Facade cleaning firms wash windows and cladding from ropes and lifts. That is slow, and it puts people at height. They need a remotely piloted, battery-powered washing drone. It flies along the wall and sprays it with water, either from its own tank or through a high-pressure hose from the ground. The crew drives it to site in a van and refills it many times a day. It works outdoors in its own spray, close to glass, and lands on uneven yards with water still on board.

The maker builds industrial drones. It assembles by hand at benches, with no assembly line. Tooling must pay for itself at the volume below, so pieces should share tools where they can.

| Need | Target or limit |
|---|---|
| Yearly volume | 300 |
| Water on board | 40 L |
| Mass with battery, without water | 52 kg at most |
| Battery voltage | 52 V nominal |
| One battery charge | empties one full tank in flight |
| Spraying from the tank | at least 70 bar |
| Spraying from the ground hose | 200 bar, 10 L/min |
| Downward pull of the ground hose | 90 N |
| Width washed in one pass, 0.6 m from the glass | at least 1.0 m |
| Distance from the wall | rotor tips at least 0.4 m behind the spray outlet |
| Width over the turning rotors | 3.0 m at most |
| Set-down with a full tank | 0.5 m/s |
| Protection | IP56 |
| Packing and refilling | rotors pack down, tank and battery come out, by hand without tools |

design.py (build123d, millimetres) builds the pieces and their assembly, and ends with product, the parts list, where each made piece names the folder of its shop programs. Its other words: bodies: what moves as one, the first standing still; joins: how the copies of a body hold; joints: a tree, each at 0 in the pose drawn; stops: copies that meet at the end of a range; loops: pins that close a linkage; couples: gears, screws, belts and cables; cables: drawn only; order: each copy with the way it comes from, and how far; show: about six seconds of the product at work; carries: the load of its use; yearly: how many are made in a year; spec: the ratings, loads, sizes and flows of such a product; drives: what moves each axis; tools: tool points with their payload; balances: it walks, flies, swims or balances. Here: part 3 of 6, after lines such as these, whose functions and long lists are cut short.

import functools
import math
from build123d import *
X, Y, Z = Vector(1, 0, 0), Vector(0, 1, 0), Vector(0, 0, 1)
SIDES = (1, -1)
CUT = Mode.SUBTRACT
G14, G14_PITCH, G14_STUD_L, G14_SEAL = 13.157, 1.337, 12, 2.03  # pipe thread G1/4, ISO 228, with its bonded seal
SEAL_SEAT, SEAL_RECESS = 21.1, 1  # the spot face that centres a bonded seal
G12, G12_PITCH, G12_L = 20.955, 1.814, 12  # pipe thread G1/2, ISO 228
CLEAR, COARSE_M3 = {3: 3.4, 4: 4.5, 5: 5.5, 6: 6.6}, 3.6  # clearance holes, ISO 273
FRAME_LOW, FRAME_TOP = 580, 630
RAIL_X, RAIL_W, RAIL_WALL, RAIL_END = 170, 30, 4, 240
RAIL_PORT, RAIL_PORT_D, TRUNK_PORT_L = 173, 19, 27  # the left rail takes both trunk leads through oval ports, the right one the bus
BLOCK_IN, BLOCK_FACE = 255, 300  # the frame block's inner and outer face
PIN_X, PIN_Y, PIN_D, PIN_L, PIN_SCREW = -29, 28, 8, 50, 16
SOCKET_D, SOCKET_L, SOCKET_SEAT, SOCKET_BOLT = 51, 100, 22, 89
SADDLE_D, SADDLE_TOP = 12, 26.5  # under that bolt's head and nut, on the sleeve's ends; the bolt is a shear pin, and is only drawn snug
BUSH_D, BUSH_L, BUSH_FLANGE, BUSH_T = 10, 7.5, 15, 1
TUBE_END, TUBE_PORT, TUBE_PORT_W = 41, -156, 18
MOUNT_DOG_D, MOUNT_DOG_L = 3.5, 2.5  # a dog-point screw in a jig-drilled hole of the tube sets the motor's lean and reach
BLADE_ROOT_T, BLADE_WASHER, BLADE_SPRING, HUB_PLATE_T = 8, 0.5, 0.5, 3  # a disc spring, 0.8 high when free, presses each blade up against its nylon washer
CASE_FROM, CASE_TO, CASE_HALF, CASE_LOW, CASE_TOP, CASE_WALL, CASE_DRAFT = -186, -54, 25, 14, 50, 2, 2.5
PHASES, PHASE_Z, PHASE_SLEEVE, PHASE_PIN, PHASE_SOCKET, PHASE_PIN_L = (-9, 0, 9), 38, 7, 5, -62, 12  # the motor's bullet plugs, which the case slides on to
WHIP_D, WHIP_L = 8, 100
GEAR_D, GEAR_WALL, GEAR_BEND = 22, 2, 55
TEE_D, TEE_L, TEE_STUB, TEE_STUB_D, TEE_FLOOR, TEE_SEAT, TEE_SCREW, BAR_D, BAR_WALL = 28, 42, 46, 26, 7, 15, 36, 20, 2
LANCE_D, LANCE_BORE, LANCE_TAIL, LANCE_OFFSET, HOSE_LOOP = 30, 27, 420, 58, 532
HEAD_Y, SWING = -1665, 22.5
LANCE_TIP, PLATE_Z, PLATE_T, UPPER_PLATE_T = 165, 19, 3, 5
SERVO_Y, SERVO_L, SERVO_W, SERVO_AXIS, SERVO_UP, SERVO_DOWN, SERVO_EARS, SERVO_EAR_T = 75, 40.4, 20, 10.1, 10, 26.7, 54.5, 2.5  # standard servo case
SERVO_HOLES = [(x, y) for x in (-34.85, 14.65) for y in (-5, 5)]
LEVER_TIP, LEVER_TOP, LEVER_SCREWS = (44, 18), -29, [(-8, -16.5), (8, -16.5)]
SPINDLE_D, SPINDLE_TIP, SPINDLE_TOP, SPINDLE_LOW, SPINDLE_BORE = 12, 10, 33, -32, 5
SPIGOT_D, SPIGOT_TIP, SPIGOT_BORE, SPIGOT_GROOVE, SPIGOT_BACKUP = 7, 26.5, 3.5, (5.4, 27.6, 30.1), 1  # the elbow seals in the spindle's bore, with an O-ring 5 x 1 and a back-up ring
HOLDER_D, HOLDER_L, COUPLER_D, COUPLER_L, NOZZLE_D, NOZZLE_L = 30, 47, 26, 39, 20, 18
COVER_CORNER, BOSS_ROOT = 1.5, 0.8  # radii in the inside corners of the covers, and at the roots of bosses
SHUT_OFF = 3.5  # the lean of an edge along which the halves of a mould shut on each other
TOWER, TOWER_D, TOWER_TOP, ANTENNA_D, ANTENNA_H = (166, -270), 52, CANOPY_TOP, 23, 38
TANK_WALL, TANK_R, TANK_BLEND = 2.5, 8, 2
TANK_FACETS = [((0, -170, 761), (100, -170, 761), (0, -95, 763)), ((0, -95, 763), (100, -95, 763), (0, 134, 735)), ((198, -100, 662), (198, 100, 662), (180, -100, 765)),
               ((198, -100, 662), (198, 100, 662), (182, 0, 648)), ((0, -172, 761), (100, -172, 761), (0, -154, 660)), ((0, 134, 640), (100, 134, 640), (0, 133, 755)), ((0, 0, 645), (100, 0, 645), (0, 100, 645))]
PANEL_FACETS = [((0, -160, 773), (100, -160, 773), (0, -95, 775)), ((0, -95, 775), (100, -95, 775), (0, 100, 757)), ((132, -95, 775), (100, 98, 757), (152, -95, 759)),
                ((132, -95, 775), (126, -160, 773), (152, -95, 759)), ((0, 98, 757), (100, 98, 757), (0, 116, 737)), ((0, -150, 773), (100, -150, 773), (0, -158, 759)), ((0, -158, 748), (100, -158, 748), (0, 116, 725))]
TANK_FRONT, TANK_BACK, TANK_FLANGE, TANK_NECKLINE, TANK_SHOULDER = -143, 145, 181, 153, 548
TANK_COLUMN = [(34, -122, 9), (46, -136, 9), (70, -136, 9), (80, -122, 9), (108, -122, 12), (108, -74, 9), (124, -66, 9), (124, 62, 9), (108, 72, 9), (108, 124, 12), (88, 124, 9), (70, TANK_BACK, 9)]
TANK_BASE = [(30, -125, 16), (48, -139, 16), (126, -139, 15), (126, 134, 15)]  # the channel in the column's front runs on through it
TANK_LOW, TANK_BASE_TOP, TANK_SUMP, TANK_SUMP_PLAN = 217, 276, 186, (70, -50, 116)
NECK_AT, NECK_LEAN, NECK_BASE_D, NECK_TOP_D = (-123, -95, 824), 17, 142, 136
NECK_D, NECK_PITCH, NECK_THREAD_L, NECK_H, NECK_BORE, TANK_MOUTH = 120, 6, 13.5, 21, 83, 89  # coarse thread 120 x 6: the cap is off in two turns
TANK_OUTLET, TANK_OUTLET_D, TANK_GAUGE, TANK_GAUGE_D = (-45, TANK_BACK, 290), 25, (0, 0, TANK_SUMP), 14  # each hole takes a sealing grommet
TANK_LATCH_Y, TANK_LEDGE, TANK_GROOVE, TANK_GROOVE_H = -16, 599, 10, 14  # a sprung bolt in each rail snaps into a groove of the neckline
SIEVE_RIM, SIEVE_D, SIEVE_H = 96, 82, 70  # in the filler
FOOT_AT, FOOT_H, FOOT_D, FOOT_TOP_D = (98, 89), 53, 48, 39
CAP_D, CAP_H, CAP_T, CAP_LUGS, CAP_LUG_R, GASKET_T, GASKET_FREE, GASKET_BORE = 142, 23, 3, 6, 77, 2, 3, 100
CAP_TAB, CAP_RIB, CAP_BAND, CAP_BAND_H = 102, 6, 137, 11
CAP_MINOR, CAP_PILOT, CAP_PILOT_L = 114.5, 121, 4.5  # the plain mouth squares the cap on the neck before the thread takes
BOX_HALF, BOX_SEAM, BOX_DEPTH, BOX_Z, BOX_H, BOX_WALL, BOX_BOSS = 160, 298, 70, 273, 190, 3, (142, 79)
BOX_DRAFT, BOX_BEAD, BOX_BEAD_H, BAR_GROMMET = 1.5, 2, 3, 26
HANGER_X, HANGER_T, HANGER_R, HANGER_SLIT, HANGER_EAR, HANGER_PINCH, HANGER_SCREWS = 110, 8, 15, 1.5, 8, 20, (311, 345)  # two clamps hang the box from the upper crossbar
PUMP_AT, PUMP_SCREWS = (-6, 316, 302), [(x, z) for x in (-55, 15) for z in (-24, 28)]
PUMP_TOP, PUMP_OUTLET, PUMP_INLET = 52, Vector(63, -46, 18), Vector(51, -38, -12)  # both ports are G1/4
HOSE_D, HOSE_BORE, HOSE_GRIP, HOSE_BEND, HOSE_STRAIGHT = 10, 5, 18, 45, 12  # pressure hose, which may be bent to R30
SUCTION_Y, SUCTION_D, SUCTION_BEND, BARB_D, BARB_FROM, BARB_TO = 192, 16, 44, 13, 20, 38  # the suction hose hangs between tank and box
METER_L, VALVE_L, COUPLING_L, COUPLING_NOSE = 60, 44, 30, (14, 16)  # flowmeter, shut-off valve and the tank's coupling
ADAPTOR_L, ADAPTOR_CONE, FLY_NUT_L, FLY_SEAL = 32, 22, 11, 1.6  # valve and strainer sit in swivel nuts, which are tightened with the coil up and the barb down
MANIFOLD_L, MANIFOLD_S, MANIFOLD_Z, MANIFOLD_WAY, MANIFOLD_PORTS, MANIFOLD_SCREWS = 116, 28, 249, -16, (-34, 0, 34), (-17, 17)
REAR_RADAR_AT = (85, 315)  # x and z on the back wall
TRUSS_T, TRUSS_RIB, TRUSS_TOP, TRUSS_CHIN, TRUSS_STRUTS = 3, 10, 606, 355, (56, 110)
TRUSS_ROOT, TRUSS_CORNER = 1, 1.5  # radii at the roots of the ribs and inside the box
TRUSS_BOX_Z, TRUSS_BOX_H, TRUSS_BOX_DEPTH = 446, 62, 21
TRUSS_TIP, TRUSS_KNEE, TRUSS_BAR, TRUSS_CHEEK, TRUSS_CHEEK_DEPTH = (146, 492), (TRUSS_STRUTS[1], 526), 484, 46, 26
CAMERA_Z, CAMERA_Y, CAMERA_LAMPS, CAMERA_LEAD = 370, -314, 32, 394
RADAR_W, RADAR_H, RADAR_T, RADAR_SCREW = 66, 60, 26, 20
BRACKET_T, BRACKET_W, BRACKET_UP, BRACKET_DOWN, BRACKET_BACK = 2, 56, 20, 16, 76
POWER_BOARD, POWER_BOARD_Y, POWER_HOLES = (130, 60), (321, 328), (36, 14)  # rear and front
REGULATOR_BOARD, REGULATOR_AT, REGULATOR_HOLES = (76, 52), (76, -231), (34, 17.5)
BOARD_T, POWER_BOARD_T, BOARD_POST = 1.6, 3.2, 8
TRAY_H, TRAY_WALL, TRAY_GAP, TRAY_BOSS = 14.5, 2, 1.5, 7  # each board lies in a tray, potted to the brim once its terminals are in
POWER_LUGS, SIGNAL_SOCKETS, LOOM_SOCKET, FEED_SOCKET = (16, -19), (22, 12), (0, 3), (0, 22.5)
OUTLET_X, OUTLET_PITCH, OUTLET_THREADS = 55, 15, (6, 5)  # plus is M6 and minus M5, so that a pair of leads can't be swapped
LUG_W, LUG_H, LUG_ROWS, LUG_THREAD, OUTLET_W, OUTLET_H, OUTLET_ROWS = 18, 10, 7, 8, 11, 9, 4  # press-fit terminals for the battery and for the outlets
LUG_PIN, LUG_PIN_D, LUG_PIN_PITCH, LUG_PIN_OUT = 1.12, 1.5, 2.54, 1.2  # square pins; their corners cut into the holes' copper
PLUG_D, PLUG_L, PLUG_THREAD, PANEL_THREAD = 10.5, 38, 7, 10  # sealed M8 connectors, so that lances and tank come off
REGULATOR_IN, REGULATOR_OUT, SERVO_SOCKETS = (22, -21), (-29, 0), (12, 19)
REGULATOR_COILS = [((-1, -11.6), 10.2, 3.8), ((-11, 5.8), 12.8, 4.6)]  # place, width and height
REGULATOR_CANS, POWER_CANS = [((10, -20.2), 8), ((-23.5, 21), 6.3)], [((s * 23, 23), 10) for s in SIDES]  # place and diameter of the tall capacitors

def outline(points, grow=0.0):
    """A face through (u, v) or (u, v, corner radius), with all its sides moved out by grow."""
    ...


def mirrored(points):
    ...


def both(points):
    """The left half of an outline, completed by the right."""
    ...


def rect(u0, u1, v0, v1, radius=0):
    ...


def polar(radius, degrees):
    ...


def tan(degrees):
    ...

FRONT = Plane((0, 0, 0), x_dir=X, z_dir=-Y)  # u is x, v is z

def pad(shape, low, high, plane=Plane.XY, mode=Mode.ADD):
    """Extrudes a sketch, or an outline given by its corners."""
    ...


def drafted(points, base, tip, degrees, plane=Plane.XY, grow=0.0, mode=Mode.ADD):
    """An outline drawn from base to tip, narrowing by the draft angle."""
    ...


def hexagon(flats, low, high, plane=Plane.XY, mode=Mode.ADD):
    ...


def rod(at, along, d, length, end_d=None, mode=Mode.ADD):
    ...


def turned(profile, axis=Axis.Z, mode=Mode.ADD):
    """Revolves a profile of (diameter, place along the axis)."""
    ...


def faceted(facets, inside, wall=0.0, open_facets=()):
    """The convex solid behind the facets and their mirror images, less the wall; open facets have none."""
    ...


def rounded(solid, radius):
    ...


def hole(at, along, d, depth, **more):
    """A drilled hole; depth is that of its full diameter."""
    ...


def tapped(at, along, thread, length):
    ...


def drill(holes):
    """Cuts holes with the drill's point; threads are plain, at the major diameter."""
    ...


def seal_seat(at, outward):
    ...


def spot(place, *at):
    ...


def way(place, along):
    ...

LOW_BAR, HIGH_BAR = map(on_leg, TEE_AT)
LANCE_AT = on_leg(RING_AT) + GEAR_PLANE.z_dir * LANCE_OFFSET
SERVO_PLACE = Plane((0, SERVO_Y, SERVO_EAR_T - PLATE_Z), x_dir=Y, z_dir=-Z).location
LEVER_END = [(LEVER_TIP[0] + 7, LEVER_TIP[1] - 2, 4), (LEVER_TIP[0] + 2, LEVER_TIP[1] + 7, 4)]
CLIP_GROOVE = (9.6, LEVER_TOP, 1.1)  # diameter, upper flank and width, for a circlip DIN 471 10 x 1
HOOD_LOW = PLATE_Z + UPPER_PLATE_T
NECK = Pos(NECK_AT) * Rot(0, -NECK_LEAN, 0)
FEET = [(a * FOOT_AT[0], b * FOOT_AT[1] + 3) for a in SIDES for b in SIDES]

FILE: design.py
TANK_HOLES = ([hole((x, y, TANK_LOW), Z, 10, TANK_WALL + 1) for x, y in FEET]
              + [hole(TANK_OUTLET, -Y, TANK_OUTLET_D, TANK_WALL + 1), hole(TANK_GAUGE, Z, TANK_GAUGE_D, TANK_WALL + 1), hole(spot(NECK, 0, 0, -NECK_H), way(NECK, -Z), TANK_MOUTH, TANK_WALL + 2)])


def pillow(x, y0, y1, z0, z1, radius, wall):
    return rounded(Solid.make_box(2 * (x - wall), y1 - y0 - 2 * wall, z1 - z0 - 2 * wall, Plane((wall - x, y0 + wall, z0 + wall))), radius - wall)

@functools.cache
def tank_body(wall=0.0):
    """Wide above the rails and a ribbed column below them."""
    with BuildPart() as neck:
        profile = [(-wall, -95), (NECK_BASE_D / 2, -95), (NECK_TOP_D / 2, -NECK_H, 7), (-wall, -NECK_H)]
        revolve(FRONT * outline(profile, -wall), Axis.Z)
    with BuildPart() as column:
        pad(outline(both(TANK_COLUMN), -wall), TANK_LOW + 25 + wall, TANK_SHOULDER + 25 - wall)
        fillet(column.edges().filter_by(Axis.Z, reverse=True), 7 - wall)
    with BuildPart() as base:
        pad(outline(both(TANK_BASE), -wall), TANK_LOW + wall, TANK_BASE_TOP - wall)
        fillet(base.edges().filter_by(Axis.Z, reverse=True), 14 - wall)
    with BuildPart() as neckline:
        add(pillow(TANK_NECKLINE, TANK_FRONT + 2, 130, TANK_SHOULDER, 660, 14, wall))
        for flip in (list, mirrored):
            pad(outline(flip(rect(TANK_NECKLINE - TANK_GROOVE, TANK_FLANGE, TANK_LEDGE, TANK_LEDGE + TANK_GROOVE_H, TANK_BLEND)), wall), -200, 200, FRONT, CUT)
            fillet(neckline.edges(Select.NEW), 3.5 - wall)
    lobes = [(NECK * neck.part) & Solid.make_box(400, 400, 200, Plane((-200, -200, 750))), rounded(faceted(PANEL_FACETS, (0, 0, 750), wall), TANK_R - wall),
             pillow(TANK_FLANGE, TANK_FRONT, 125, FRAME_TOP, 690, 7, wall), neckline.part, column.part,
             base.part, pillow(*TANK_SUMP_PLAN, TANK_SUMP, TANK_LOW + 20, 14, wall)]
    with BuildPart() as tank:
        add(rounded(faceted(TANK_FACETS, (0, 0, 690), wall), TANK_R - wall))
        for lobe in lobes:
            add(lobe)
            fillet(tank.edges(Select.NEW), TANK_BLEND + wall)
    return tank.part


def make_tank():
    with BuildPart() as tank:
        add(tank_body())
        add(tank_body(TANK_WALL), mode=CUT)
        drill(TANK_HOLES)
    return tank.part


NECK_RELIEF = (NECK_D - 8, -NECK_THREAD_L, 2.5 - NECK_H)  # diameter, from, to
NECK_OUTSIDE = [(CAP_MINOR, 0), (NECK_D, -1.5), (NECK_D, -NECK_THREAD_L), NECK_RELIEF[:2], NECK_RELIEF[::2], (NECK_D + 2, NECK_RELIEF[2]), (NECK_D + 2, -NECK_H), (TANK_MOUTH - 0.2, -NECK_H), (TANK_MOUTH - 0.2, -NECK_H - 3)]


def make_neck_ring():
    """Spin-welded into the tank's mouth."""
    with BuildPart() as ring:
        turned([*NECK_OUTSIDE, (NECK_BORE, NECK_OUTSIDE[-1][1]), (NECK_BORE, 0)])
    return ring.part


CAP_DEPTH = CAP_H - CAP_T
CAP_RELIEF = (NECK_D + 0.4, CAP_DEPTH - GASKET_T - 5, CAP_DEPTH - GASKET_T)  # diameter, from, to


def under_cap_tab():
    """The window in the rim through which the tab's underside is moulded."""
    with BuildPart() as window:
        half, flare = CAP_RIB - 1.95, CAP_DEPTH * tan(SHUT_OFF)
        loft([outline(rect(NECK_D / 2 + 2.4, CAP_TAB + 10 + flare, -half - flare, half + flare)), Plane.XY.offset(CAP_DEPTH) * outline(rect(NECK_D / 2 + 2.75, CAP_TAB + 10, -half, half))], ruled=True)
    return window.part


@functools.cache
def cap_moulding():
    """Along z from its rim, with six grips, a thumb tab and a vented crown."""
    with BuildPart() as cap:
        turned([(0, 0), (NECK_D + 6, 0), (NECK_D + 5.3, CAP_H, 3), (0, CAP_H)])
        turned([(0, 0), (CAP_D + 2, 0), (CAP_D + 1.6, 3), (CAP_D, 3), (CAP_D - 0.3, CAP_BAND_H), (CAP_BAND + 0.3, CAP_BAND_H), (CAP_BAND, 3), (0, 3)])
        for k in range(CAP_LUGS):
            turn = Plane.XY.rotated((0, 0, 360 * k / CAP_LUGS))
            for y in (-CAP_RIB, CAP_RIB):
                drafted(rect(NECK_D / 2 - 12, CAP_LUG_R - 3, y - 1.6, y + 1.6, 1.2), 0, CAP_H + 6, 1, turn)
            drafted(rect(9, NECK_D / 2 - 8, -1.3, 1.3), CAP_H - 1, CAP_H + 3, 2, turn)
        drafted(rect(NECK_D / 2 - 2, CAP_LUG_R - 4, -CAP_RIB, CAP_RIB), 0, CAP_H + 0.5, 1)
        drafted(rect(NECK_D / 2 - 2, CAP_TAB, 2 - CAP_RIB, CAP_RIB - 2, 2), CAP_DEPTH, CAP_H + 0.4, 2)
        add(under_cap_tab(), mode=CUT)
        rod((0, 0, CAP_H - 1), Z, 24, 8, 22.5)
        rod((0, 0, 0), Z, CAP_MINOR - 0.1, CAP_DEPTH, CAP_MINOR - 0.5, CUT)
        rod((0, 0, 0), Z, CAP_PILOT, CAP_PILOT_L, CAP_PILOT - 0.2, CUT)
        rod((0, 0, CAP_DEPTH), Z, 18.5, 7, 17.5, CUT)
        rod((0, 0, CAP_H + 3), Z, 2.4, 5, 2, CUT)
    return cap.part


def make_cap():
    with BuildPart() as cap:
        add(cap_moulding())
        turned([(0, 0), (NECK_D, 0), (NECK_D, CAP_RELIEF[1]), CAP_RELIEF[:2], CAP_RELIEF[::2], (0, CAP_RELIEF[2])], mode=CUT)
    return cap.part


def make_cap_gasket():
    """Closed-cell foam, which a hand can squeeze by a third; it sits tight in the cap."""
    with BuildPart() as gasket:
        turned(rect(GASKET_BORE, CAP_MINOR + 0.2, 0, GASKET_FREE))
    return gasket.part


@functools.cache
def tank_foot_body():
    with BuildPart() as foot:
        turned([(0, 0), (FOOT_D, 0), (FOOT_TOP_D, FOOT_H), (0, FOOT_H)])
    return foot.part


def make_tank_foot():
    with BuildPart() as foot:
        add(tank_foot_body())
        turned([(0, 0), (FOOT_D - 12, 0), (FOOT_TOP_D - 12, FOOT_H - 7, 3), (CLEAR[6], FOOT_H - 7), (CLEAR[6], FOOT_H - 1), (15, FOOT_H - 1), (14.6, FOOT_H), (0, FOOT_H)], mode=CUT)
    return foot.part


# ---- Pump box

BOX_BACK = BOX_SEAM + BOX_DEPTH
BOX_WELLS = [(BOX_BOSS[0], s * BOX_BOSS[1]) for s in SIDES]


def box_point(x, y, z):
    """A point of the drone in the coordinates of the rear shell: z runs back from the seam, y down."""
    return x, BOX_Z - z, y - BOX_SEAM


@functools.cache
def box_body(wall=0.0):
    with BuildPart() as body:
        drafted(rect(-BOX_HALF, BOX_HALF, -BOX_H / 2, BOX_H / 2, 12), -(wall > 0), BOX_DEPTH - wall, BOX_DRAFT, grow=-wall)
        fillet(body.edges().group_by(Axis.Z)[-1], 7 - wall)
        if not wall:
            drafted(rect(-BOX_HALF, BOX_HALF, -BOX_H / 2, BOX_H / 2, 12), 0, BOX_BEAD_H, BOX_DRAFT, grow=BOX_BEAD)
    return body.part


@functools.cache
def box_outside():
    with BuildPart() as shell:
        add(box_body())
        for x, y in BOX_WELLS:
            rod((x, y, 3), Z, 11, BOX_DEPTH, 13.6, CUT)
            rod((-x, y, 8.5), Z, 6.2, BOX_DEPTH, 9, CUT)
    return shell.part


@functools.cache
def box_moulding():
    """Both halves come from one mould: each has two screw wells on one side and two bosses on the other."""
    with BuildPart() as shell:
        add(box_body())
        add(box_body(BOX_WALL), mode=CUT)
        for x, y in BOX_WELLS:
            rod((x, y, 0), Z, 15, BOX_DEPTH - 1, 17.6)
            rod((x, y, 3), Z, 11, BOX_DEPTH, 13.6, CUT)
            rod((x, y, 0), Z, CLEAR[5] + 0.2, 3, CLEAR[5], CUT)
            rod((-x, y, 0), Z, 11, BOX_DEPTH - 1, 13.6)
            rod((-x, y, 0), Z, 6, 8.5, mode=CUT)
            rod((-x, y, 8.5), Z, 6.2, BOX_DEPTH, 9, CUT)
    return shell.part


BOX_PORT, SENSOR_PORT, RADAR_PORT, VALVE_PORT = (-50, 330, BOX_Z + BOX_H / 2), (0, PUMP_AT[2] + PUMP_TOP - 7), (REAR_RADAR_AT[0], REAR_RADAR_AT[1] + 18), (28, 342)
INLET = Vector(PUMP_AT) + PUMP_INLET
BOX_UP = Vector(0, *polar(1, 90 - BOX_DRAFT))  # square to the top of the rear shell


def box_top(x, y):
    return Vector(x, y, BOX_Z + BOX_H / 2 - (y - BOX_SEAM) * tan(BOX_DRAFT))


HANGER_SPOTS = [box_top(s * HANGER_X, y) for s in SIDES for y in HANGER_SCREWS]
BOX_FRONT_HOLES = [hole((-x, BOX_Z - z, BOX_DEPTH), -Z, d, BOX_WALL + 1) for x, z, d in ((INLET.X, INLET.Z, 24), (*SENSOR_PORT, 10.2))]
BOX_REAR_HOLES = ([hole(box_point(s * BOX_HALF, LOW_BAR.Y, LOW_BAR.Z), -s * X, BAR_GROMMET, 6) for s in SIDES] + [hole(box_point(0, LOW_BAR.Y, BOX_Z - BOX_H / 2), -Y, CLEAR[6], 6), hole(box_point(*BOX_PORT), Y, 20, 6)]
                  + [hole(box_point(*at), (0, BOX_UP.Z, -BOX_UP.Y), CLEAR[4], BOX_WALL + 1) for at in HANGER_SPOTS]
                  + [hole(box_point(at.X, at.Y - BOX_UP.Y * BOX_H, BOX_Z - BOX_H / 2), -Y, 8, 6) for at in HANGER_SPOTS]  # drains, through which the hangers' screws are reached
                  + [hole(box_point(x, BOX_BACK, z), -Z, d, BOX_WALL + 1) for x, z, d in [(PUMP_AT[0] + x, PUMP_AT[2] + z, CLEAR[6]) for x, z in PUMP_SCREWS] + [(x, MANIFOLD_Z, 23) for x in MANIFOLD_PORTS]
                     + [(x, MANIFOLD_Z + 9, CLEAR[4]) for x in MANIFOLD_SCREWS] + [(REAR_RADAR_AT[0] + s * RADAR_SCREW, REAR_RADAR_AT[1], CLEAR[4]) for s in SIDES] + [(*RADAR_PORT, 8), (*VALVE_PORT, 12)]
                     + [(-118 + 14 * a, PUMP_AT[2] + 14 * b, 9) for a in range(3) for b in range(-2, 3)]])


def box_shell(holes):
    with BuildPart() as shell:
        add(box_moulding())
        drill(holes)
    return shell.part


def make_pump_box_front():
    return box_shell(BOX_FRONT_HOLES)


def make_pump_box_rear():
    return box_shell(BOX_REAR_HOLES)


def on_hanger(y):
    """Where the top of the box lies at y, in the hanger's flat: x runs back from the crossbar's axis, y up."""
    return y - HIGH_BAR.Y, box_top(0, y).Z - HIGH_BAR.Z


HANGER_HOLES = ([tapped((*on_hanger(y), HANGER_T / 2), (BOX_UP.Y, BOX_UP.Z, 0), 4, 9) for y in HANGER_SCREWS]
                + [hole((HANGER_EAR, HANGER_PINCH, HANGER_T / 2), -X, CLEAR[4], HANGER_EAR - HANGER_SLIT / 2 + 0.1), tapped((-HANGER_EAR, HANGER_PINCH, HANGER_T / 2), X, 4, HANGER_EAR + 0.7)])


def box_hanger_sketch():
    toe, heel = on_hanger(BOX_SEAM + BOX_BEAD_H + 2), on_hanger(HANGER_SCREWS[1] + 8)
    with BuildSketch() as hanger:
        Circle(HANGER_R)
        add(outline([(0, -HANGER_R), (toe[0], -HANGER_R, 2), (*toe, 1), (*heel, 1), (heel[0], heel[1] + 14, 5), (0, HANGER_R - 3)]))
        add(outline(rect(-HANGER_EAR, HANGER_EAR, 0, HANGER_PINCH + 6, 2)))
        Circle(BAR_D / 2 + 0.1, mode=CUT)
        add(outline(rect(-HANGER_SLIT / 2, HANGER_SLIT / 2, 0, 2 * HANGER_PINCH)), mode=CUT)
    return hanger.sketch


def make_box_hanger():
    """A slit clamp on the upper crossbar, with a foot on the box."""
    with BuildPart() as hanger:
        pad(box_hanger_sketch(), 0, HANGER_T)
        drill(HANGER_HOLES)
    return hanger.part


MANIFOLD_SEATS = [(Vector(MANIFOLD_L / 2 - SEAL_RECESS, MANIFOLD_WAY), X)] + [(Vector(x, -SEAL_RECESS), Y) for x in MANIFOLD_PORTS]  # the pump's first; each with the way it faces
MANIFOLD_HOLES = [hole(MANIFOLD_SEATS[0][0], -X, 10, MANIFOLD_L - 20)] + [tapped(at, -out, G14, 12.5) for at, out in MANIFOLD_SEATS] + [tapped((x, 0, 9), -Y, 4, 8) for x in MANIFOLD_SCREWS]


def make_manifold():
    """Joins the pump and the ground hose to both lances; its ports are G1/4."""
    with BuildPart() as manifold:
        pad(rect(-MANIFOLD_S, 0, -MANIFOLD_S / 2, MANIFOLD_S / 2), -MANIFOLD_L / 2, MANIFOLD_L / 2, Plane.YZ)
        for at, out in MANIFOLD_SEATS:
            seal_seat(at, out)
        drill(MANIFOLD_HOLES)
    return manifold.part


# ---- Camera truss, radar bracket and boards

TRUSS_HOLES = [hole((s * (TRUSS_CHEEK + 3), CAMERA_Z, -CAMERA_Y - BLOCK_FACE), -s * X, CLEAR[4], 6) for s in SIDES]


def rib(a, b, high, wide=3.2, draft=1):
    """A drafted rib on the truss, from a to b, with a radius at its root."""
    a, b, root = Vector(a), Vector(b), wide / 2 - TRUSS_T * tan(draft)
    with BuildPart() as wall:
        section = both([(root + TRUSS_ROOT, 0), (root + TRUSS_ROOT, TRUSS_T), (root, TRUSS_T, TRUSS_ROOT), (wide / 2 - high * tan(draft), high)])
        pad(section, 0, (b - a).length, Plane(a, x_dir=Z.cross(b - a), z_dir=b - a))
        drafted(rect(0, (b - a).length, -wide, wide), 0, high + 1, 1, Plane(a, x_dir=b - a, z_dir=Z), mode=Mode.INTERSECT)
    return wall.part


@functools.cache
def truss_outside():
    """Lies on its back: y is up, z forward."""
    inner, outer = TRUSS_STRUTS
    with BuildPart() as truss:
        left = [(TRUSS_CHEEK + 3, TRUSS_CHIN, 1), (TRUSS_CHEEK + 3, 392), (TRUSS_TIP[0] + 6, TRUSS_TIP[1] - 2, 5), (outer + 6, TRUSS_KNEE[1] + 3, 5), (outer + 6, TRUSS_TOP, 5), (outer - 6, TRUSS_TOP, 5), (outer - 6, TRUSS_KNEE[1] - 3, 5),
                (TRUSS_TIP[0] - 9, TRUSS_BAR + 5, 1), (inner + 6, TRUSS_BAR + 5, 2), (inner + 6, TRUSS_TOP, 5), (inner - 6, TRUSS_TOP, 5), (inner - 6, TRUSS_BAR + 5, 2)]
        pad(both(left), 0, TRUSS_T)
        add(rib((-TRUSS_CHEEK, TRUSS_BOX_Z), (TRUSS_CHEEK, TRUSS_BOX_Z), TRUSS_BOX_DEPTH, TRUSS_BOX_H, 2))
        for s in SIDES:
            add(rib((s * TRUSS_CHEEK, TRUSS_CHIN + 1), (s * TRUSS_CHEEK, TRUSS_BAR), TRUSS_CHEEK_DEPTH, 3.6))
            fillet([e for e in truss.edges(Select.NEW) if abs(e.center().X) < TRUSS_CHEEK - 1 and e.center().Z > TRUSS_T], BOSS_ROOT)
        add(rib((8 - TRUSS_TIP[0], TRUSS_BAR), (TRUSS_TIP[0] - 8, TRUSS_BAR), TRUSS_RIB))
        for s in SIDES:
            for (x0, y0), (x1, y1) in (((inner, TRUSS_BAR - 1), (inner, TRUSS_TOP - 14)), ((outer, TRUSS_KNEE[1] - 1), (outer, TRUSS_TOP - 14)), ((TRUSS_TIP[0] + 1, TRUSS_TIP[1] - 1), TRUSS_KNEE),
                                       ((TRUSS_CHEEK, 395), TRUSS_TIP), ((TRUSS_CHEEK, 420), (TRUSS_TIP[0] - 32, TRUSS_BAR))):
                add(rib((s * x0, y0), (s * x1, y1), TRUSS_RIB))
    return truss.part


@functools.cache
def truss_moulding():
    half = TRUSS_BOX_H / 2 - TRUSS_T
    with BuildPart() as room:
        drafted(rect(2 - TRUSS_CHEEK, TRUSS_CHEEK - 2, TRUSS_BOX_Z - half, TRUSS_BOX_Z + half, 3), 0, TRUSS_BOX_DEPTH - TRUSS_T, 2)
        fillet(room.edges().group_by(Axis.Z)[-1], TRUSS_CORNER)
    with BuildPart() as truss:
        add(truss_outside())
        add(room.part, mode=CUT)
        rod((0, CAMERA_LEAD, 0), Z, 7.2, TRUSS_T, 7, CUT)
        for x in TRUSS_STRUTS:
            for s in SIDES:
                rod((s * x, TRUSS_TOP - 6, 0), Z, CLEAR[4] + 0.2, TRUSS_T, CLEAR[4], CUT)
    return truss.part


def make_camera_truss():
    with BuildPart() as truss:
        add(truss_moulding())
        drill(TRUSS_HOLES)
    return truss.part


BRACKET_FACE = -BAR_D / 2 - BRACKET_T
HEIGHT_RADAR_Y = 42


def make_radar_bracket():
    """About the crossbar's axis: the upright carries the front radar, the foot the height radar."""
    t, low = BRACKET_T, -BRACKET_DOWN
    with BuildPart() as bracket:
        pad([(BRACKET_FACE, BRACKET_UP), (BRACKET_FACE, low, 2 * t), (BRACKET_BACK, low), (BRACKET_BACK, low + t), (BRACKET_FACE + t, low + t, t), (BRACKET_FACE + t, BRACKET_UP)], -BRACKET_W / 2, BRACKET_W / 2, Plane.YZ)
        for s in SIDES:
            rod((s * RADAR_SCREW, BRACKET_FACE, 0), Y, CLEAR[4], t, mode=CUT)
            rod((s * RADAR_SCREW, HEIGHT_RADAR_Y, low), Z, CLEAR[4], t, mode=CUT)
    return bracket.part


def board(size, thick, holes, pins=()):
    with BuildPart() as plate:
        with BuildSketch():
            RectangleRounded(*size, 3)
            with GridLocations(2 * holes[0], 2 * holes[1], 2, 2):
                Circle(1.6, mode=CUT)
            if pins:
                with Locations(*pins):
                    Circle(LUG_PIN_D / 2, mode=CUT)
        extrude(amount=thick)
    return plate.part


def pin_grid(rows):
    """The pins of a press-fit terminal, the middle ones first."""
    steps = sorted((LUG_PIN_PITCH * (k - (rows - 1) / 2) for k in range(rows)), key=abs)
    return [(x, y) for x in steps for y in steps]


def outlet_spot(side, row, pole):
    """On a distribution board; pole 1 is plus. Row -1 feeds the corner arms, row 1 the centre arm and, behind a fuse, the pump."""
    return side * OUTLET_X, row * OUTLET_PITCH * (1 - pole / 2)


OUTLETS = [(side, row, pole) for row in (-1, 1) for side in SIDES for pole in SIDES]


BOARD_TERMINALS = [((s * POWER_LUGS[0], POWER_LUGS[1]), LUG_ROWS, LUG_W) for s in SIDES] + [(outlet_spot(*outlet), OUTLET_ROWS, OUTLET_W) for outlet in OUTLETS]
BOARD_PINS = [(x + u, y + v) for (x, y), rows, _ in BOARD_TERMINALS for u, v in pin_grid(rows)]


def make_distribution_board():
    return board(POWER_BOARD, POWER_BOARD_T, POWER_HOLES, BOARD_PINS)


def make_regulator_board():
    return board(REGULATOR_BOARD, BOARD_T, REGULATOR_HOLES)


def board_edge(size):
    return rect(-size[0] / 2, size[0] / 2, -size[1] / 2, size[1] / 2, 3)


def board_posts(holes):
    return [(a * holes[0], b * holes[1]) for a in SIDES for b in SIDES]


def tray_room(size, holes):
    """What a tray holds."""
    with BuildPart() as room:
        drafted(board_edge(size), TRAY_H, TRAY_WALL, 1, grow=TRAY_GAP)
        fillet(room.edges().group_by(Axis.Z)[0], TRAY_WALL / 2)
        for at in board_posts(holes):
            rod((*at, TRAY_WALL), Z, TRAY_BOSS + 0.3, BOARD_POST - TRAY_WALL, TRAY_BOSS, CUT)
        fillet([ring.edge() for ring in room.faces().sort_by(Axis.Z)[0].inner_wires()], TRAY_WALL * 0.3)
    return room.part


def tray(size, holes):
    """Its floor insulates the board from the deck."""
    with BuildPart() as pot:
        drafted(board_edge(size), TRAY_H, 0, 1, grow=TRAY_GAP + TRAY_WALL)
        fillet(pot.edges().group_by(Axis.Z)[0], 1.5 * TRAY_WALL)
        add(tray_room(size, holes), mode=CUT)
        for at in board_posts(holes):
            rod((*at, 0), Z, CLEAR[3] + 0.2, BOARD_POST, CLEAR[3], CUT)
    return pot.part


def make_power_tray():
    return tray(POWER_BOARD, POWER_HOLES)


def make_regulator_tray():
    return tray(REGULATOR_BOARD, REGULATOR_HOLES)


def header(at, pins, turn=0):
    """The body of a sealed socket, JST JWPF."""
    return Pos(*at) * Rot(0, 0, turn) * outline(rect(-7.5, 5.5, -pins / 2 - 2, pins / 2 + 2) if pins > 4 else rect(-5.5, 3.1, -pins - 1.6, pins + 1.6))


POWER_HEADERS = [(LOOM_SOCKET, 8), (FEED_SOCKET, 2), *(((s * x, LOOM_SOCKET[1]), 4) for s in SIDES for x in SIGNAL_SOCKETS)]
REGULATOR_HEADERS = [(REGULATOR_IN, 2, -90), (REGULATOR_OUT, 8), *(((s * SERVO_SOCKETS[0], SERVO_SOCKETS[1]), 3, 90) for s in SIDES)]


def potting(size, holes, thick, headers, cans, coils=(), terminals=()):
    """The resin round a board; only terminals, sockets and tall parts stand out of it. It fills the room between pins and round small parts too."""
    top, (head, head_h, _) = BOARD_POST + thick, BUTTON_HEAD[3]
    with BuildPart() as resin:
        add(tray_room(size, holes))
        pad(board_edge(size), BOARD_POST, top, mode=CUT)
        for at in board_posts(holes):
            rod((*at, top), Z, head, head_h, mode=CUT)
        for socket in headers:
            pad(header(*socket), top, TRAY_H, mode=CUT)
        for at, d in cans:
            rod((*at, top), Z, d, TRAY_H, mode=CUT)
        for (x, y), wide, high in coils:
            pad(rect(x - wide / 2, x + wide / 2, y - wide / 2, y + wide / 2), top, top + high, mode=CUT)
        for (x, y), rows, wide in terminals:
            pins = ((rows - 1) * LUG_PIN_PITCH + LUG_PIN) / 2
            pad(rect(x - wide / 2, x + wide / 2, y - wide / 2, y + wide / 2, 0.5), top, TRAY_H, mode=CUT)
            pad(rect(x - pins, x + pins, y - pins, y + pins), BOARD_POST - LUG_PIN_OUT, BOARD_POST, mode=CUT)
    return resin.part


def make_power_potting():
    return potting(POWER_BOARD, POWER_HOLES, POWER_BOARD_T, POWER_HEADERS, POWER_CANS, terminals=BOARD_TERMINALS)


def make_regulator_potting():
    return potting(REGULATOR_BOARD, REGULATOR_HOLES, BOARD_T, REGULATOR_HEADERS, REGULATOR_CANS, REGULATOR_COILS)


# ---- Standard parts and bought units

CAP_HEAD = {3: (5.5, 2.5), 4: (7, 3), 5: (8.5, 4), 6: (10, 5)}  # diameter and key
BUTTON_HEAD = {3: (5.7, 1.65, 2), 4: (7.6, 2.2, 2.5), 5: (9.5, 2.75, 3), 6: (10.5, 3.3, 4), 8: (14, 4.4, 5)}
LOCKNUT = {3: (5.5, 2.4, 4), 5: (8, 4.7, 6.2), 6: (10, 5.2, 7)}  # across flats, hexagon's height, whole height


def shank(d, length):
    return [(0, -length), (0.77 * d, -length), (d, 0.12 * d - length), (d, 0)]


def make_cap_screw(d, length):
    head, key = CAP_HEAD[d]
    with BuildPart() as screw:
        turned([*shank(d, length), (head, 0), (head, 0.9 * d), (0.9 * head, d), (0, d)])
        hexagon(key, 0.45 * d, d, mode=CUT)
    return screw.part


def make_button_screw(d, length):
    head, high, key = BUTTON_HEAD[d]
    with BuildPart() as screw:
        turned([*shank(d, length), (head, 0), (head, 0.15 * high), (0.91 * head, 0.45 * high), (0.68 * head, 0.85 * high), (1.25 * key, high), (0, high)])
        hexagon(key, 0.4 * high, high, mode=CUT)
    return screw.part


def make_set_screw(d, length):
    with BuildPart() as screw:
        turned([*shank(d, length), (0, 0)])
        hexagon(d / 2, -0.4 * length, 0, mode=CUT)
    return screw.part


def make_dog_screw():
    with BuildPart() as screw:
        turned([(0, -8), (MOUNT_DOG_D, -8), (MOUNT_DOG_D, MOUNT_DOG_L - 8), (5, MOUNT_DOG_L - 7.5), (5, 0), (0, 0)])
        hexagon(2.5, -3, 0, mode=CUT)
    return screw.part


def make_tapping_screw(d, length):
    with BuildPart() as screw:
        turned([(0, -length), (0.2 * d, -length), (d, 0.8 * d - length), (d, 0), (1.9 * d, 0), (1.9 * d, 0.48 * d), (1.25 * d, 0.83 * d), (0, 0.83 * d)])
        for a, b in ((0.45, 0.1), (0.1, 0.45)):
            pad(rect(-a * d, a * d, -b * d, b * d), 0.4 * d, d, mode=CUT)
    return screw.part


def make_shoulder_screw(d, length, thread, thread_l, head, high, neck=None):
    """neck: diameter and length of the undercut below the shoulder."""
    with BuildPart() as screw:
        turned([*shank(thread, thread_l), (d - 0.02, 0), (d - 0.02, length), (head, length), (head, length + high - 0.4), (head - 0.8, length + high), (0, length + high)])
        hexagon(d / 2, length + high / 2, length + high, mode=CUT)
        if neck:
            turned(rect(neck[0], d, -neck[1], 0), mode=CUT)
    return screw.part


def make_saddle():
    """About the tube's axis, which is x."""
    with BuildPart() as saddle:
        turned([(CLEAR[5], 0), (SADDLE_D, 0), (SADDLE_D, SADDLE_TOP, 0.5), (CLEAR[5], SADDLE_TOP)])
        rod((-SADDLE_D, 0, 0), X, SOCKET_D, 2 * SADDLE_D, mode=CUT)
    return saddle.part


def make_wing_screw():
    with BuildPart() as screw:
        turned([*shank(5, 16), (11, 0), (9, 6.5), (0, 6.5)])
        for flip in (list, mirrored):
            pad(flip([(2, 1), (6, 1), (14.1, 7.5, 3), (9, 14.3, 3), (2, 6)]), -1.4, 1.4, FRONT)
    return screw.part


def make_eye_bolt():
    with BuildPart() as bolt:
        turned([*shank(6, 55), (17, 0), (15, 5), (0, 5)])
        add(Solid.make_torus(11, 3, Plane((0, 0, 16), z_dir=Y)))
    return bolt.part


def make_locknut(d):
    flats, high, whole = LOCKNUT[d]
    with BuildPart() as nut:
        hexagon(flats, 0, high)
        rod((0, 0, high), Z, 0.94 * flats, whole - high, 0.8 * flats)
        rod((0, 0, 0), Z, d, whole, mode=CUT)
    return nut.part


def make_thin_nut(d, flats, high):
    with BuildPart() as nut:
        hexagon(flats, 0, high)
        rod((0, 0, 0), Z, d, high, mode=CUT)
    return nut.part


def make_ring(bore, d, low, high):
    """A washer, spacer, insert or bearing ring."""
    with BuildPart() as ring:
        turned(rect(bore, d, low, high))
    return ring.part


def make_backup_ring(bore, d, high):
    """Cut through, so that it winds into its groove."""
    with BuildPart() as ring:
        add(make_ring(bore, d, 0, high))
        pad(rect(0, d, -0.05, 0.05), 0, high, mode=CUT)
    return ring.part


def make_disc_spring():
    """At its working height, with its outer edge up."""
    with BuildPart() as spring:
        turned([(6.2, 0), (12.5, BLADE_SPRING - 0.35), (12.5, BLADE_SPRING), (6.2, 0.35)])
    return spring.part


def make_standoff(d, length, stud):
    """Its stud points up from z = 0, its body hangs below."""
    with BuildPart() as post:
        hexagon({3: 5.5, 4: 7}[d], -length, 0)
        if stud:
            rod((0, 0, 0), Z, d, stud)
        else:
            rod((0, 0, 0), -Z, d, 9, mode=CUT)
        rod((0, 0, -length), Z, d, min(11, length - 2), mode=CUT)
    return post.part


def make_dowel(d, length):
    with BuildPart() as pin:
        turned([(0, 0), (0.8 * d, 0), (d, 0.1 * d), (d, length - 0.1 * d), (0.8 * d, length), (0, length)])
    return pin.part


def make_hinge_bush():
    with BuildPart() as bush:
        turned([(PIN_D + 0.05, BUSH_T - BUSH_L), (BUSH_D + 0.06, BUSH_T - BUSH_L), (BUSH_D + 0.06, 0), (BUSH_FLANGE, 0), (BUSH_FLANGE, BUSH_T), (PIN_D + 0.05, BUSH_T)])
    return bush.part


def make_o_ring(bore, cord):
    with BuildPart() as ring:
        Torus((bore + cord) / 2, cord / 2)
    return ring.part


def make_bonded_seal_lip():
    with BuildPart() as lip:
        turned([(13.74, 0.6), (14.35, -0.3), (14.95, -0.3), (16.18, 0), (16.18, G14_SEAL), (14.95, G14_SEAL + 0.3), (14.35, G14_SEAL + 0.3), (13.74, G14_SEAL - 0.6)])
    return lip.part


def make_circlip():
    with BuildPart() as clip:
        rod((0, 0.36, 0), Z, 12.5, 1)
        pad(rect(-4.2, 4.2, -7.4, -3, 1.5), 0, 1)
        rod((0, 0, 0), Z, CLIP_GROOVE[0], 1, mode=CUT)
        pad(rect(-1.2, 1.2, -10, 0), 0, 1, mode=CUT)
        for s in SIDES:
            rod((s * 2.7, -6, 0), Z, 1.5, 1, mode=CUT)
    return clip.part


def make_grommet(d, bore, panel, flange):
    """A push-in grommet: a flange on the panel, a tapered lip behind it."""
    lip = d + 0.4 * (d - bore)
    with BuildPart() as grommet:
        turned([(bore, 2), (flange, 2, 0.8), (flange, 0), (d, 0), (d, -panel), (lip, -panel), (d - 1, -panel - 2), (bore, -panel - 2)])
    return grommet.part


def make_trunk_grommet():
    port = rect(-RAIL_PORT_D / 2, RAIL_PORT_D / 2, -TRUNK_PORT_L / 2, TRUNK_PORT_L / 2, RAIL_PORT_D / 2)
    with BuildPart() as grommet:
        for grow, low, high in ((1.5, 0, 2), (0, -RAIL_WALL, 0), (0.8, -RAIL_WALL - 1, -RAIL_WALL)):
            pad(outline(port, grow), low, high)
        pad(outline(port, -2), -RAIL_WALL - 1, 2, mode=CUT)
    return grommet.part


def make_hose(corners, radius, d, bore):
    with BuildPart() as hose:
        with BuildLine() as path:
            FilletPolyline(*corners, radius=radius)
        with BuildSketch(Plane(corners[0], z_dir=Vector(corners[1]) - Vector(corners[0]))):
            Circle(d / 2)
            Circle(bore / 2, mode=CUT)
        sweep(path=path.wire())
    return hose.part


CONTROLLER_LOW = 35


def make_controller():
    """A field-oriented motor controller: heat plate, board, capacitors, and the sockets for the motor's plugs."""
    top = CASE_TOP - CASE_WALL
    with BuildPart() as unit:
        pad(rect(-144, -66, -19, 19, 2), top - 6, top)
        pad(rect(-166, -62, -19.5, 19.5, 2), top - 7.6, top - 6)
        for y in (-12, 0, 12):
            rod((-134, y, top - 12.4), X, 10, 26)
        pad(rect(PHASE_SOCKET - 16, PHASE_SOCKET, -14, 14, 1), PHASE_Z - 4, top - 5)
        for y in PHASES:
            rod((PHASE_SOCKET, y, PHASE_Z), -X, PHASE_PIN, PHASE_PIN_L + 1, mode=CUT)
        pad(rect(TUBE_PORT - 9, TUBE_PORT + 9, -14, 14, 1), CONTROLLER_LOW, top - 7)
    return unit.part


def make_whip_antenna():
    with BuildPart() as whip:
        turned([(0, -8), (4, -8), (4, 0), (10, 0), (10, 12), (WHIP_D + 0.5, 15), (WHIP_D - 0.5, WHIP_L, 3), (0, WHIP_L)])
    return whip.part


def make_gnss_antenna():
    with BuildPart() as antenna:
        turned([(0, -12), (12, -12), (12, 0), (36, 0), (35, 2), (ANTENNA_D + 2, 3), (ANTENNA_D, ANTENNA_H, 2), (0, ANTENNA_H)])
    return antenna.part


def make_servo_case():
    near = SERVO_AXIS - SERVO_L
    with BuildPart() as case:
        pad(rect(near, SERVO_AXIS, -SERVO_W / 2, SERVO_W / 2, 1), -SERVO_DOWN, SERVO_UP)
        pad(rect(SERVO_AXIS - (SERVO_L + SERVO_EARS) / 2, SERVO_AXIS + (SERVO_EARS - SERVO_L) / 2, -SERVO_W / 2, SERVO_W / 2, 1.6), 0, SERVO_EAR_T)
        rod((0, 0, SERVO_UP), Z, 13, 1.6)
        rod((0, 0, SERVO_UP - 0.4), Z, 6, 2, mode=CUT)
        for x, y in SERVO_HOLES:
            rod((x, y, 0), Z, 3.4, SERVO_EAR_T, mode=CUT)
    return case.part


SERVO_ARM_Z = SERVO_PLACE.position.Z - LEVER_TOP

def make_servo_output():
    with BuildPart() as output:
        rod((0, 0, SERVO_UP - 0.4), Z, 5.9, 5.8)
    return output.part


def make_servo_arm():
    """A long aluminium arm on the 25-tooth spline, with its screw."""
    with BuildPart() as arm:
        pad([(v, u, r) for u, v, r in [(-8, -8, 6), (8, -8, 4), *LEVER_END, (-8, 9, 6)]], SERVO_ARM_Z, SERVO_ARM_Z + PLATE_T)
        rod((0, 0, SERVO_ARM_Z + PLATE_T), Z, 7, 2, 5)
        rod((0, 0, SERVO_ARM_Z), Z, 5.9, SERVO_UP + 5.4 - SERVO_ARM_Z, mode=CUT)
        rod((8, 22, SERVO_ARM_Z), Z, 7, PLATE_T, mode=CUT)
        rod((LEVER_TIP[1], LEVER_TIP[0], SERVO_ARM_Z), Z, 3, PLATE_T, mode=CUT)
    return arm.part


ELBOW_WAY, ELBOW_L, ELBOW_FLOOR = 38, 30, SPINDLE_TOP + 1.5


def make_hose_elbow():
    """Its nut turns in its body and clamps the spindle in the plate; its spigot seals in the spindle at any depth; the hose is swaged on."""
    (groove, low, high), spigot = SPIGOT_GROOVE, SPIGOT_D - 0.04
    with BuildPart() as elbow:
        hexagon(17, HOOD_LOW, HOOD_LOW + 7)
        rod((0, 0, HOOD_LOW), Z, 16.5, ELBOW_WAY + 7 - HOOD_LOW)
        rod((0, 0, ELBOW_WAY), Y, 13, ELBOW_L)
        turned([(0, HOOD_LOW), (SPINDLE_D, HOOD_LOW), (SPINDLE_D, ELBOW_FLOOR), (spigot, ELBOW_FLOOR), (spigot, high), (groove, high), (groove, low), (spigot, low), (spigot, SPIGOT_TIP + 0.4), (spigot - 0.8, SPIGOT_TIP),
                (SPIGOT_BORE, SPIGOT_TIP), (SPIGOT_BORE, ELBOW_WAY + 2.5), (0, ELBOW_WAY + 2.5)], mode=CUT)
        rod((0, 0, ELBOW_WAY), Y, 4, ELBOW_L, mode=CUT)
        rod((0, ELBOW_L, ELBOW_WAY), -Y, HOSE_D, HOSE_GRIP, mode=CUT)
    return elbow.part


def make_quick_coupler():
    with BuildPart() as coupler:
        turned([(6, -G14_STUD_L), (G14, -G14_STUD_L), (G14, 0), (20, 0), (20, 8), (COUPLER_D - 2, 8), (COUPLER_D, 10), (COUPLER_D, COUPLER_L - 5), (COUPLER_D - 3, COUPLER_L - 2), (18, COUPLER_L - 2), (18, COUPLER_L),
                (11.8, COUPLER_L), (11.8, COUPLER_L - 4), (9.6, COUPLER_L - 5.5), (11.8, COUPLER_L - 7), (11.8, COUPLER_L - 18), (6, COUPLER_L - 18)])
        hexagon(22, 0, 7)
        rod((0, 0, 0), Z, 6, 8, mode=CUT)
    return coupler.part


def make_nozzle():
    with BuildPart() as nozzle:
        turned([(5, -18), (11.8, -18), (11.8, -7), (9.6, -5.5), (11.8, -4), (11.8, 0), (16, 0), (17, 5), (NOZZLE_D, 9), (NOZZLE_D, NOZZLE_L), (14, NOZZLE_L), (9, NOZZLE_L - 5), (0.75, NOZZLE_L - 5), (0.75, NOZZLE_L - 7), (5, NOZZLE_L - 10)])
        pad(rect(-1.5, 1.5, -11, 11), NOZZLE_L - 4, NOZZLE_L, mode=CUT)
    return nozzle.part


HOSE_END_L = 32


def make_hose_end():
    """A swaged end of a pressure hose; its G1/4 stud turns without the hose."""
    with BuildPart() as end:
        turned([(0, -G14_STUD_L), (G14, -G14_STUD_L), (G14, 0), (21, 0), (21, 2), (14, 2), (14, HOSE_END_L - 2), (12, HOSE_END_L), (0, HOSE_END_L)])
        hexagon(19, 2, 10)
        rod((0, 0, -G14_STUD_L), Z, HOSE_BORE, HOSE_END_L, mode=CUT)
        rod((0, 0, HOSE_END_L), -Z, HOSE_D, HOSE_GRIP, mode=CUT)
    return end.part


def make_ground_coupling():
    """With a check valve and a screen in its hexagon."""
    with BuildPart() as valve:
        turned([(7, -G14_STUD_L), (G14, -G14_STUD_L), (G14, 0), (21, 0), (21, 2), (18, 2), (18, 30), (15, 30), (15, 36), (12, 37), (15, 38), (15, 48), (7, 48)])
        hexagon(19, 2, 26)
        rod((0, 0, 0), Z, 7, 26, mode=CUT)
    return valve.part


def make_valve_adaptor():
    """The valve's stud seals on its 60 degree cone; the nut turns on the body, and is drawn in one with it."""
    with BuildPart() as adaptor:
        turned([(0, -G14_STUD_L), (G14, -G14_STUD_L), (G14, 0), (21, 0), (21, 2), (12, 2), (12, ADAPTOR_L), (0, ADAPTOR_L)])
        hexagon(19, 2, 11)
        hexagon(19, 15, ADAPTOR_L)
        turned([(0, -G14_STUD_L), (5, -G14_STUD_L), (5, ADAPTOR_CONE + 3), (8.5, ADAPTOR_CONE), (G14, ADAPTOR_CONE), (G14, ADAPTOR_L), (0, ADAPTOR_L)], mode=CUT)
    return adaptor.part


VALVE_AT = G14_SEAL - SEAL_RECESS + ADAPTOR_CONE + G14_STUD_L  # behind the manifold
VALVE_COIL = (26, 52)  # where its axis lies, and its top


def make_shut_off_valve():
    """Along z, with its coil toward y; it is drawn open, as its coil holds it while the jets run."""
    along, top = VALVE_COIL
    with BuildPart() as valve:
        turned([(0, -G14_STUD_L), (G14, -G14_STUD_L), (G14, 0), (21, 0), (21, 6), (0, 6)])
        pad(rect(-12.5, 12.5, -12.5, 12.5, 2), 6, VALVE_L)
        rod((0, 12, along), Y, 16, 6)
        pad(rect(-15, 15, along - 15, along + 15, 6), -top, -17, FRONT)
        rod((0, 0, VALVE_L), -Z, G14, G14_STUD_L + 0.5, mode=CUT)
        rod((0, 0, VALVE_L), -Z, 5, VALVE_L + G14_STUD_L, mode=CUT)
        rod((0, 0, -G14_STUD_L), Z, 8.5, 3, 5, CUT)
    return valve.part


PUMP_FOOT = BOX_BACK - BOX_WALL - PUMP_AT[1]


def make_pump():
    """Along x: motor stator, crankcase, three-plunger head with its unloader."""
    with BuildPart() as pump:
        turned([(12, -120), (70, -120), (70, -84), (30, -84), (30, -78), (88, -78), (88, -68), (12, -68)], Axis.X)
        pad(rect(-38, 38, -38, 38, 14), -68, 28, Plane.YZ)
        pad(rect(-63, 23, -35, 35, 4), -PUMP_FOOT, -30, FRONT)
        for k in range(3):
            rod((28, *polar(19, 90 + 120 * k)), X, 24, 16)
        pad(rect(-34, 34, -32, 34, 10), 44, 84, Plane.YZ)
        rod((64, 0, 34), Z, 24, 22)
        pad(rect(-60, 14, -26, 26, 3), 36, PUMP_TOP)  # controller
        pad(rect(PUMP_OUTLET.Y - 11, -32, PUMP_OUTLET.Z - 11, PUMP_OUTLET.Z + 11, 3), PUMP_OUTLET.X - 22, PUMP_OUTLET.X, Plane.YZ)
        rod(PUMP_INLET, Y, 22, 10)
        for port, inward in ((PUMP_OUTLET, -X), (PUMP_INLET, Y)):
            rod(port, inward, G14, G14_STUD_L + 0.5, mode=CUT)
            rod(port, inward, 7, 19.5, mode=CUT)
        rod(PUMP_OUTLET - X * 15.5, Y, 5, 27, mode=CUT)  # the way through valves and plungers
        rod(PUMP_INLET + Vector(-2, 16, -2), Z, 6, PUMP_OUTLET.Z - PUMP_INLET.Z + 4, mode=CUT)
        for x, z in PUMP_SCREWS:
            rod((x, PUMP_FOOT, z), -Y, 6, 12, mode=CUT)
    return pump.part


def make_pump_rotor():
    with BuildPart() as rotor:
        turned([(0, -126), (82, -126), (86, -123), (86, -80), (72, -80), (72, -121), (11.94, -121), (11.94, -68), (0, -68)], Axis.X)
    return rotor.part


def make_flowmeter():
    """A turbine meter, along z from the pump's inlet."""
    with BuildPart() as meter:
        turned([(8, -G14_STUD_L), (G14, -G14_STUD_L), (G14, 0), (22, 0), (22, 6), (30, 8), (30, 32), (22, 34), (22, METER_L - G12_L), (G12, METER_L - G12_L), (G12, METER_L), (11, METER_L), (8, METER_L - G12_L)])
    return meter.part


def barb(along):
    """A hose tail that points to -y from this place on the z axis."""
    turned([(0, 0), (16, 0), (16, BARB_FROM), (BARB_D, BARB_FROM), (BARB_D, BARB_TO - 3), (BARB_D + 0.8, BARB_TO - 3), (BARB_D - 1, BARB_TO), (0, BARB_TO)], Axis((0, 0, along), -Y))
    rod((0, 0, along), -Y, 9, BARB_TO, mode=CUT)


STRAINER_BARB = INLET.Y - G14_SEAL - METER_L - FLY_SEAL - SUCTION_Y


def make_strainer():
    """Along z from the seat of its washer. Its fly nut turns on it and its bowl unscrews by hand; the screen inside is not drawn."""
    with BuildPart() as strainer:
        turned([(0, 0), (19, 0), (19, 6), (32, 8), (32, 33), (34, 33), (34, 41), (30, 41), (29, 52, 4), (0, 52)])
        hexagon(26, -FLY_NUT_L, 3)
        barb(STRAINER_BARB)
        turned([(0, -FLY_NUT_L), (G12, -FLY_NUT_L), (G12, 0), (11, 0), (11, 11), (25, 11), (25, 49), (0, 49)], mode=CUT)
    return strainer.part


COUPLING_CATCH = (COUPLING_L - 6, COUPLING_L - 4)


def make_tank_outlet():
    """A barbed union that spreads its grommet; outside it is a coupling whose valve shuts when the plug is drawn, and whose sprung catch a thumb presses back."""
    nose, deep = COUPLING_NOSE
    with BuildPart() as outlet:
        turned([(9, -24), (BARB_D - 1, -24), (BARB_D + 0.6, -20), (BARB_D, -20), (BARB_D, -8), (18.5, -8), (21.3, -4.6), (20.3, -4.6), (20.3, 2), (34, 2), (34, 5), (22, 5), (22, COUPLING_L), (nose + 1, COUPLING_L),
                (nose, COUPLING_CATCH[1] + 1.5), (nose - 0.8, COUPLING_CATCH[0]), (nose, COUPLING_CATCH[0]), (nose, COUPLING_L - deep), (9, COUPLING_L - deep)])
        pad(rect(-7, 7, 10, 15, 1.5), COUPLING_L - 14, COUPLING_L - 2)
    return outlet.part


def make_tank_plug():
    """An elbow, along z from the coupling's mouth; its O-ring is not drawn."""
    (nose, deep), (low, high) = COUPLING_NOSE, (z - COUPLING_L for z in COUPLING_CATCH)
    along = SUCTION_Y - TANK_OUTLET[1] - COUPLING_L
    with BuildPart() as plug:
        turned([(0, -deep), (nose - 2, -deep), (nose, 2 - deep), (nose, low), (nose - 1, low), (nose - 1, high + 2), (nose, high + 2), (nose, 0), (20, 0), (20, along + 11, 3), (0, along + 11)])
        barb(along)
        rod((0, 0, -deep), Z, 9, deep + along + 5, mode=CUT)
    return plug.part


def make_pick_up():
    """A soft hose from the union down to the sump, with a foot that keeps it open."""
    x, y, z = TANK_OUTLET
    with BuildPart() as pipe:
        add(make_hose([(x, y - 8, z), (x, y - 70, z), (x, y - 70, TANK_SUMP + 6)], 45, SUCTION_D, BARB_D - 0.4))
        rod((x, y - 70, TANK_SUMP + 6), Z, BARB_D, 1)
        for a, b in ((-3, -3), (-3, 3), (3, -3), (3, 3)):
            rod((x + a, y - 70 + b, TANK_SUMP + 6), Z, 4, 1, mode=CUT)
    return pipe.part


def make_filler_sieve():
    with BuildPart() as sieve:
        turned([(0, -SIEVE_H), (SIEVE_D - 10, -SIEVE_H), (SIEVE_D, 0), (SIEVE_RIM, 0), (SIEVE_RIM, 1.5), (SIEVE_D - 2, 1.5), (SIEVE_D - 12, 1 - SIEVE_H), (0, 1 - SIEVE_H)])
        with PolarLocations(20, 6):
            Cylinder(1, 3 * SIEVE_H, mode=CUT)
    return sieve.part


SUCTION_ENDS = [Vector(at.X, SUCTION_Y, at.Z - BARB_FROM) for at in (Vector(TANK_OUTLET), INLET)]


def make_suction_hose():
    """A loop, whose slack lets the plug be drawn."""
    drop = Z * (BARB_TO - BARB_FROM + 4 + SUCTION_BEND)
    tank, pump = SUCTION_ENDS
    return make_hose([tank, tank - drop, pump - drop, pump], SUCTION_BEND, SUCTION_D, BARB_D)


def make_hose_clip():
    """A band with its worm housing."""
    with BuildPart() as clip:
        rod((0, 0, 0), Z, SUCTION_D + 0.8, 9)
        pad(rect(-8, 8, SUCTION_D / 2 - 1, SUCTION_D / 2 + 8, 1), 0, 9)
        hexagon(7, 8, 13, Plane((0, SUCTION_D / 2 + 4, 4.5), z_dir=X))
        rod((0, 0, 0), Z, SUCTION_D - 0.4, 9, mode=CUT)
    return clip.part


TIE_LEADS, TIE_SOCKET = GEAR_D / 2 + 1.5, (GEAR_D + PLUG_D) / 2  # from the leg's axis to the two leads behind it, and to the lance's socket
BESIDE_SOCKET = (6.4, 10.9)


def make_cable_tie(half, top, corner):
    """Round the leg and what lies behind it."""
    r = GEAR_D / 2
    loop = both([(r, -r, r), (r, 4.8, r), (half, top, corner)])
    with BuildPart() as tie:
        pad(outline(loop, 1), -1.8, 1.8)
        pad(rect(-2.5, 2.5, top + 0.4, top + 4.4, 0.5), -2.8, 2.8)
        pad(loop, -3, 3, mode=CUT)
    return tie.part


def make_lead_plug(cable=0):
    """Its knurled screw reaches into the socket from z = 0; cable is the bore in which a lead runs on to the contacts."""
    with BuildPart() as plug:
        turned([(cable, -PLUG_THREAD), (8, -PLUG_THREAD), (8, 0), (PLUG_D, 0), (PLUG_D, 9), (9, 9), (9.5, 22), (5, PLUG_L - 8), (cable, PLUG_L - 8)])
    return plug.part


def make_lead_socket():
    with BuildPart() as socket:
        turned([(0, -PLUG_L), (5, -PLUG_L), (PLUG_D, 12 - PLUG_L), (PLUG_D, 0), (8, 0), (8, -PLUG_THREAD), (0, -PLUG_THREAD)])
    return socket.part


def make_panel_socket():
    with BuildPart() as socket:
        turned([(0, -12), (PANEL_THREAD, -12), (PANEL_THREAD, 0), (13, 0), (13, 3), (8, 3), (8, 3 - PLUG_THREAD), (0, 3 - PLUG_THREAD)])
    return socket.part


PUMP_HOSE_PORTS = (Vector(PUMP_AT) + PUMP_OUTLET, Vector(0, BOX_BACK - BOX_WALL, MANIFOLD_Z) + MANIFOLD_SEATS[0][0])


def make_pump_hose():
    start, end = (port + X * (G14_SEAL + HOSE_END_L - HOSE_GRIP) for port in PUMP_HOSE_PORTS)
    out = X * (HOSE_GRIP + HOSE_STRAIGHT + HOSE_BEND)
    return make_hose([start, start + out, end + out, end], HOSE_BEND, HOSE_D, HOSE_BORE)


def make_lance_hose(side):
    """From the manifold in a loop behind the gear, through the lance and up to the elbow."""
    port, (x, _, z) = side * MANIFOLD_PORTS[2], LANCE_AT
    corners = [(port, BOX_BACK - BOX_WALL - SEAL_RECESS + G14_SEAL + HOSE_END_L - HOSE_GRIP, MANIFOLD_Z), (port, HOSE_LOOP, MANIFOLD_Z), (side * x, HOSE_LOOP, z), (side * x, HEAD_Y + 141, z), (side * x, HEAD_Y + 85, z + ELBOW_WAY), (side * x, HEAD_Y + ELBOW_L - HOSE_GRIP, z + ELBOW_WAY)]
    return make_hose(corners, (110, 110, 50, 50), HOSE_D, HOSE_BORE)


def make_level_sensor():
    with BuildPart() as sensor:
        turned([(0, -22), (9, -22), (9.6, -9), (11.6, -4.6), (10.8, -4.6), (10.8, 2), (22, 2), (22, 6), (0, 6)])
    return sensor.part


def make_tank_insert():
    """A closed, sealed rivet nut."""
    with BuildPart() as insert:
        turned([(6, 1), (14.5, 1), (14.5, 0), (10, 0), (10, -16), (0, -16), (0, -13), (6, -13)])
    return insert.part
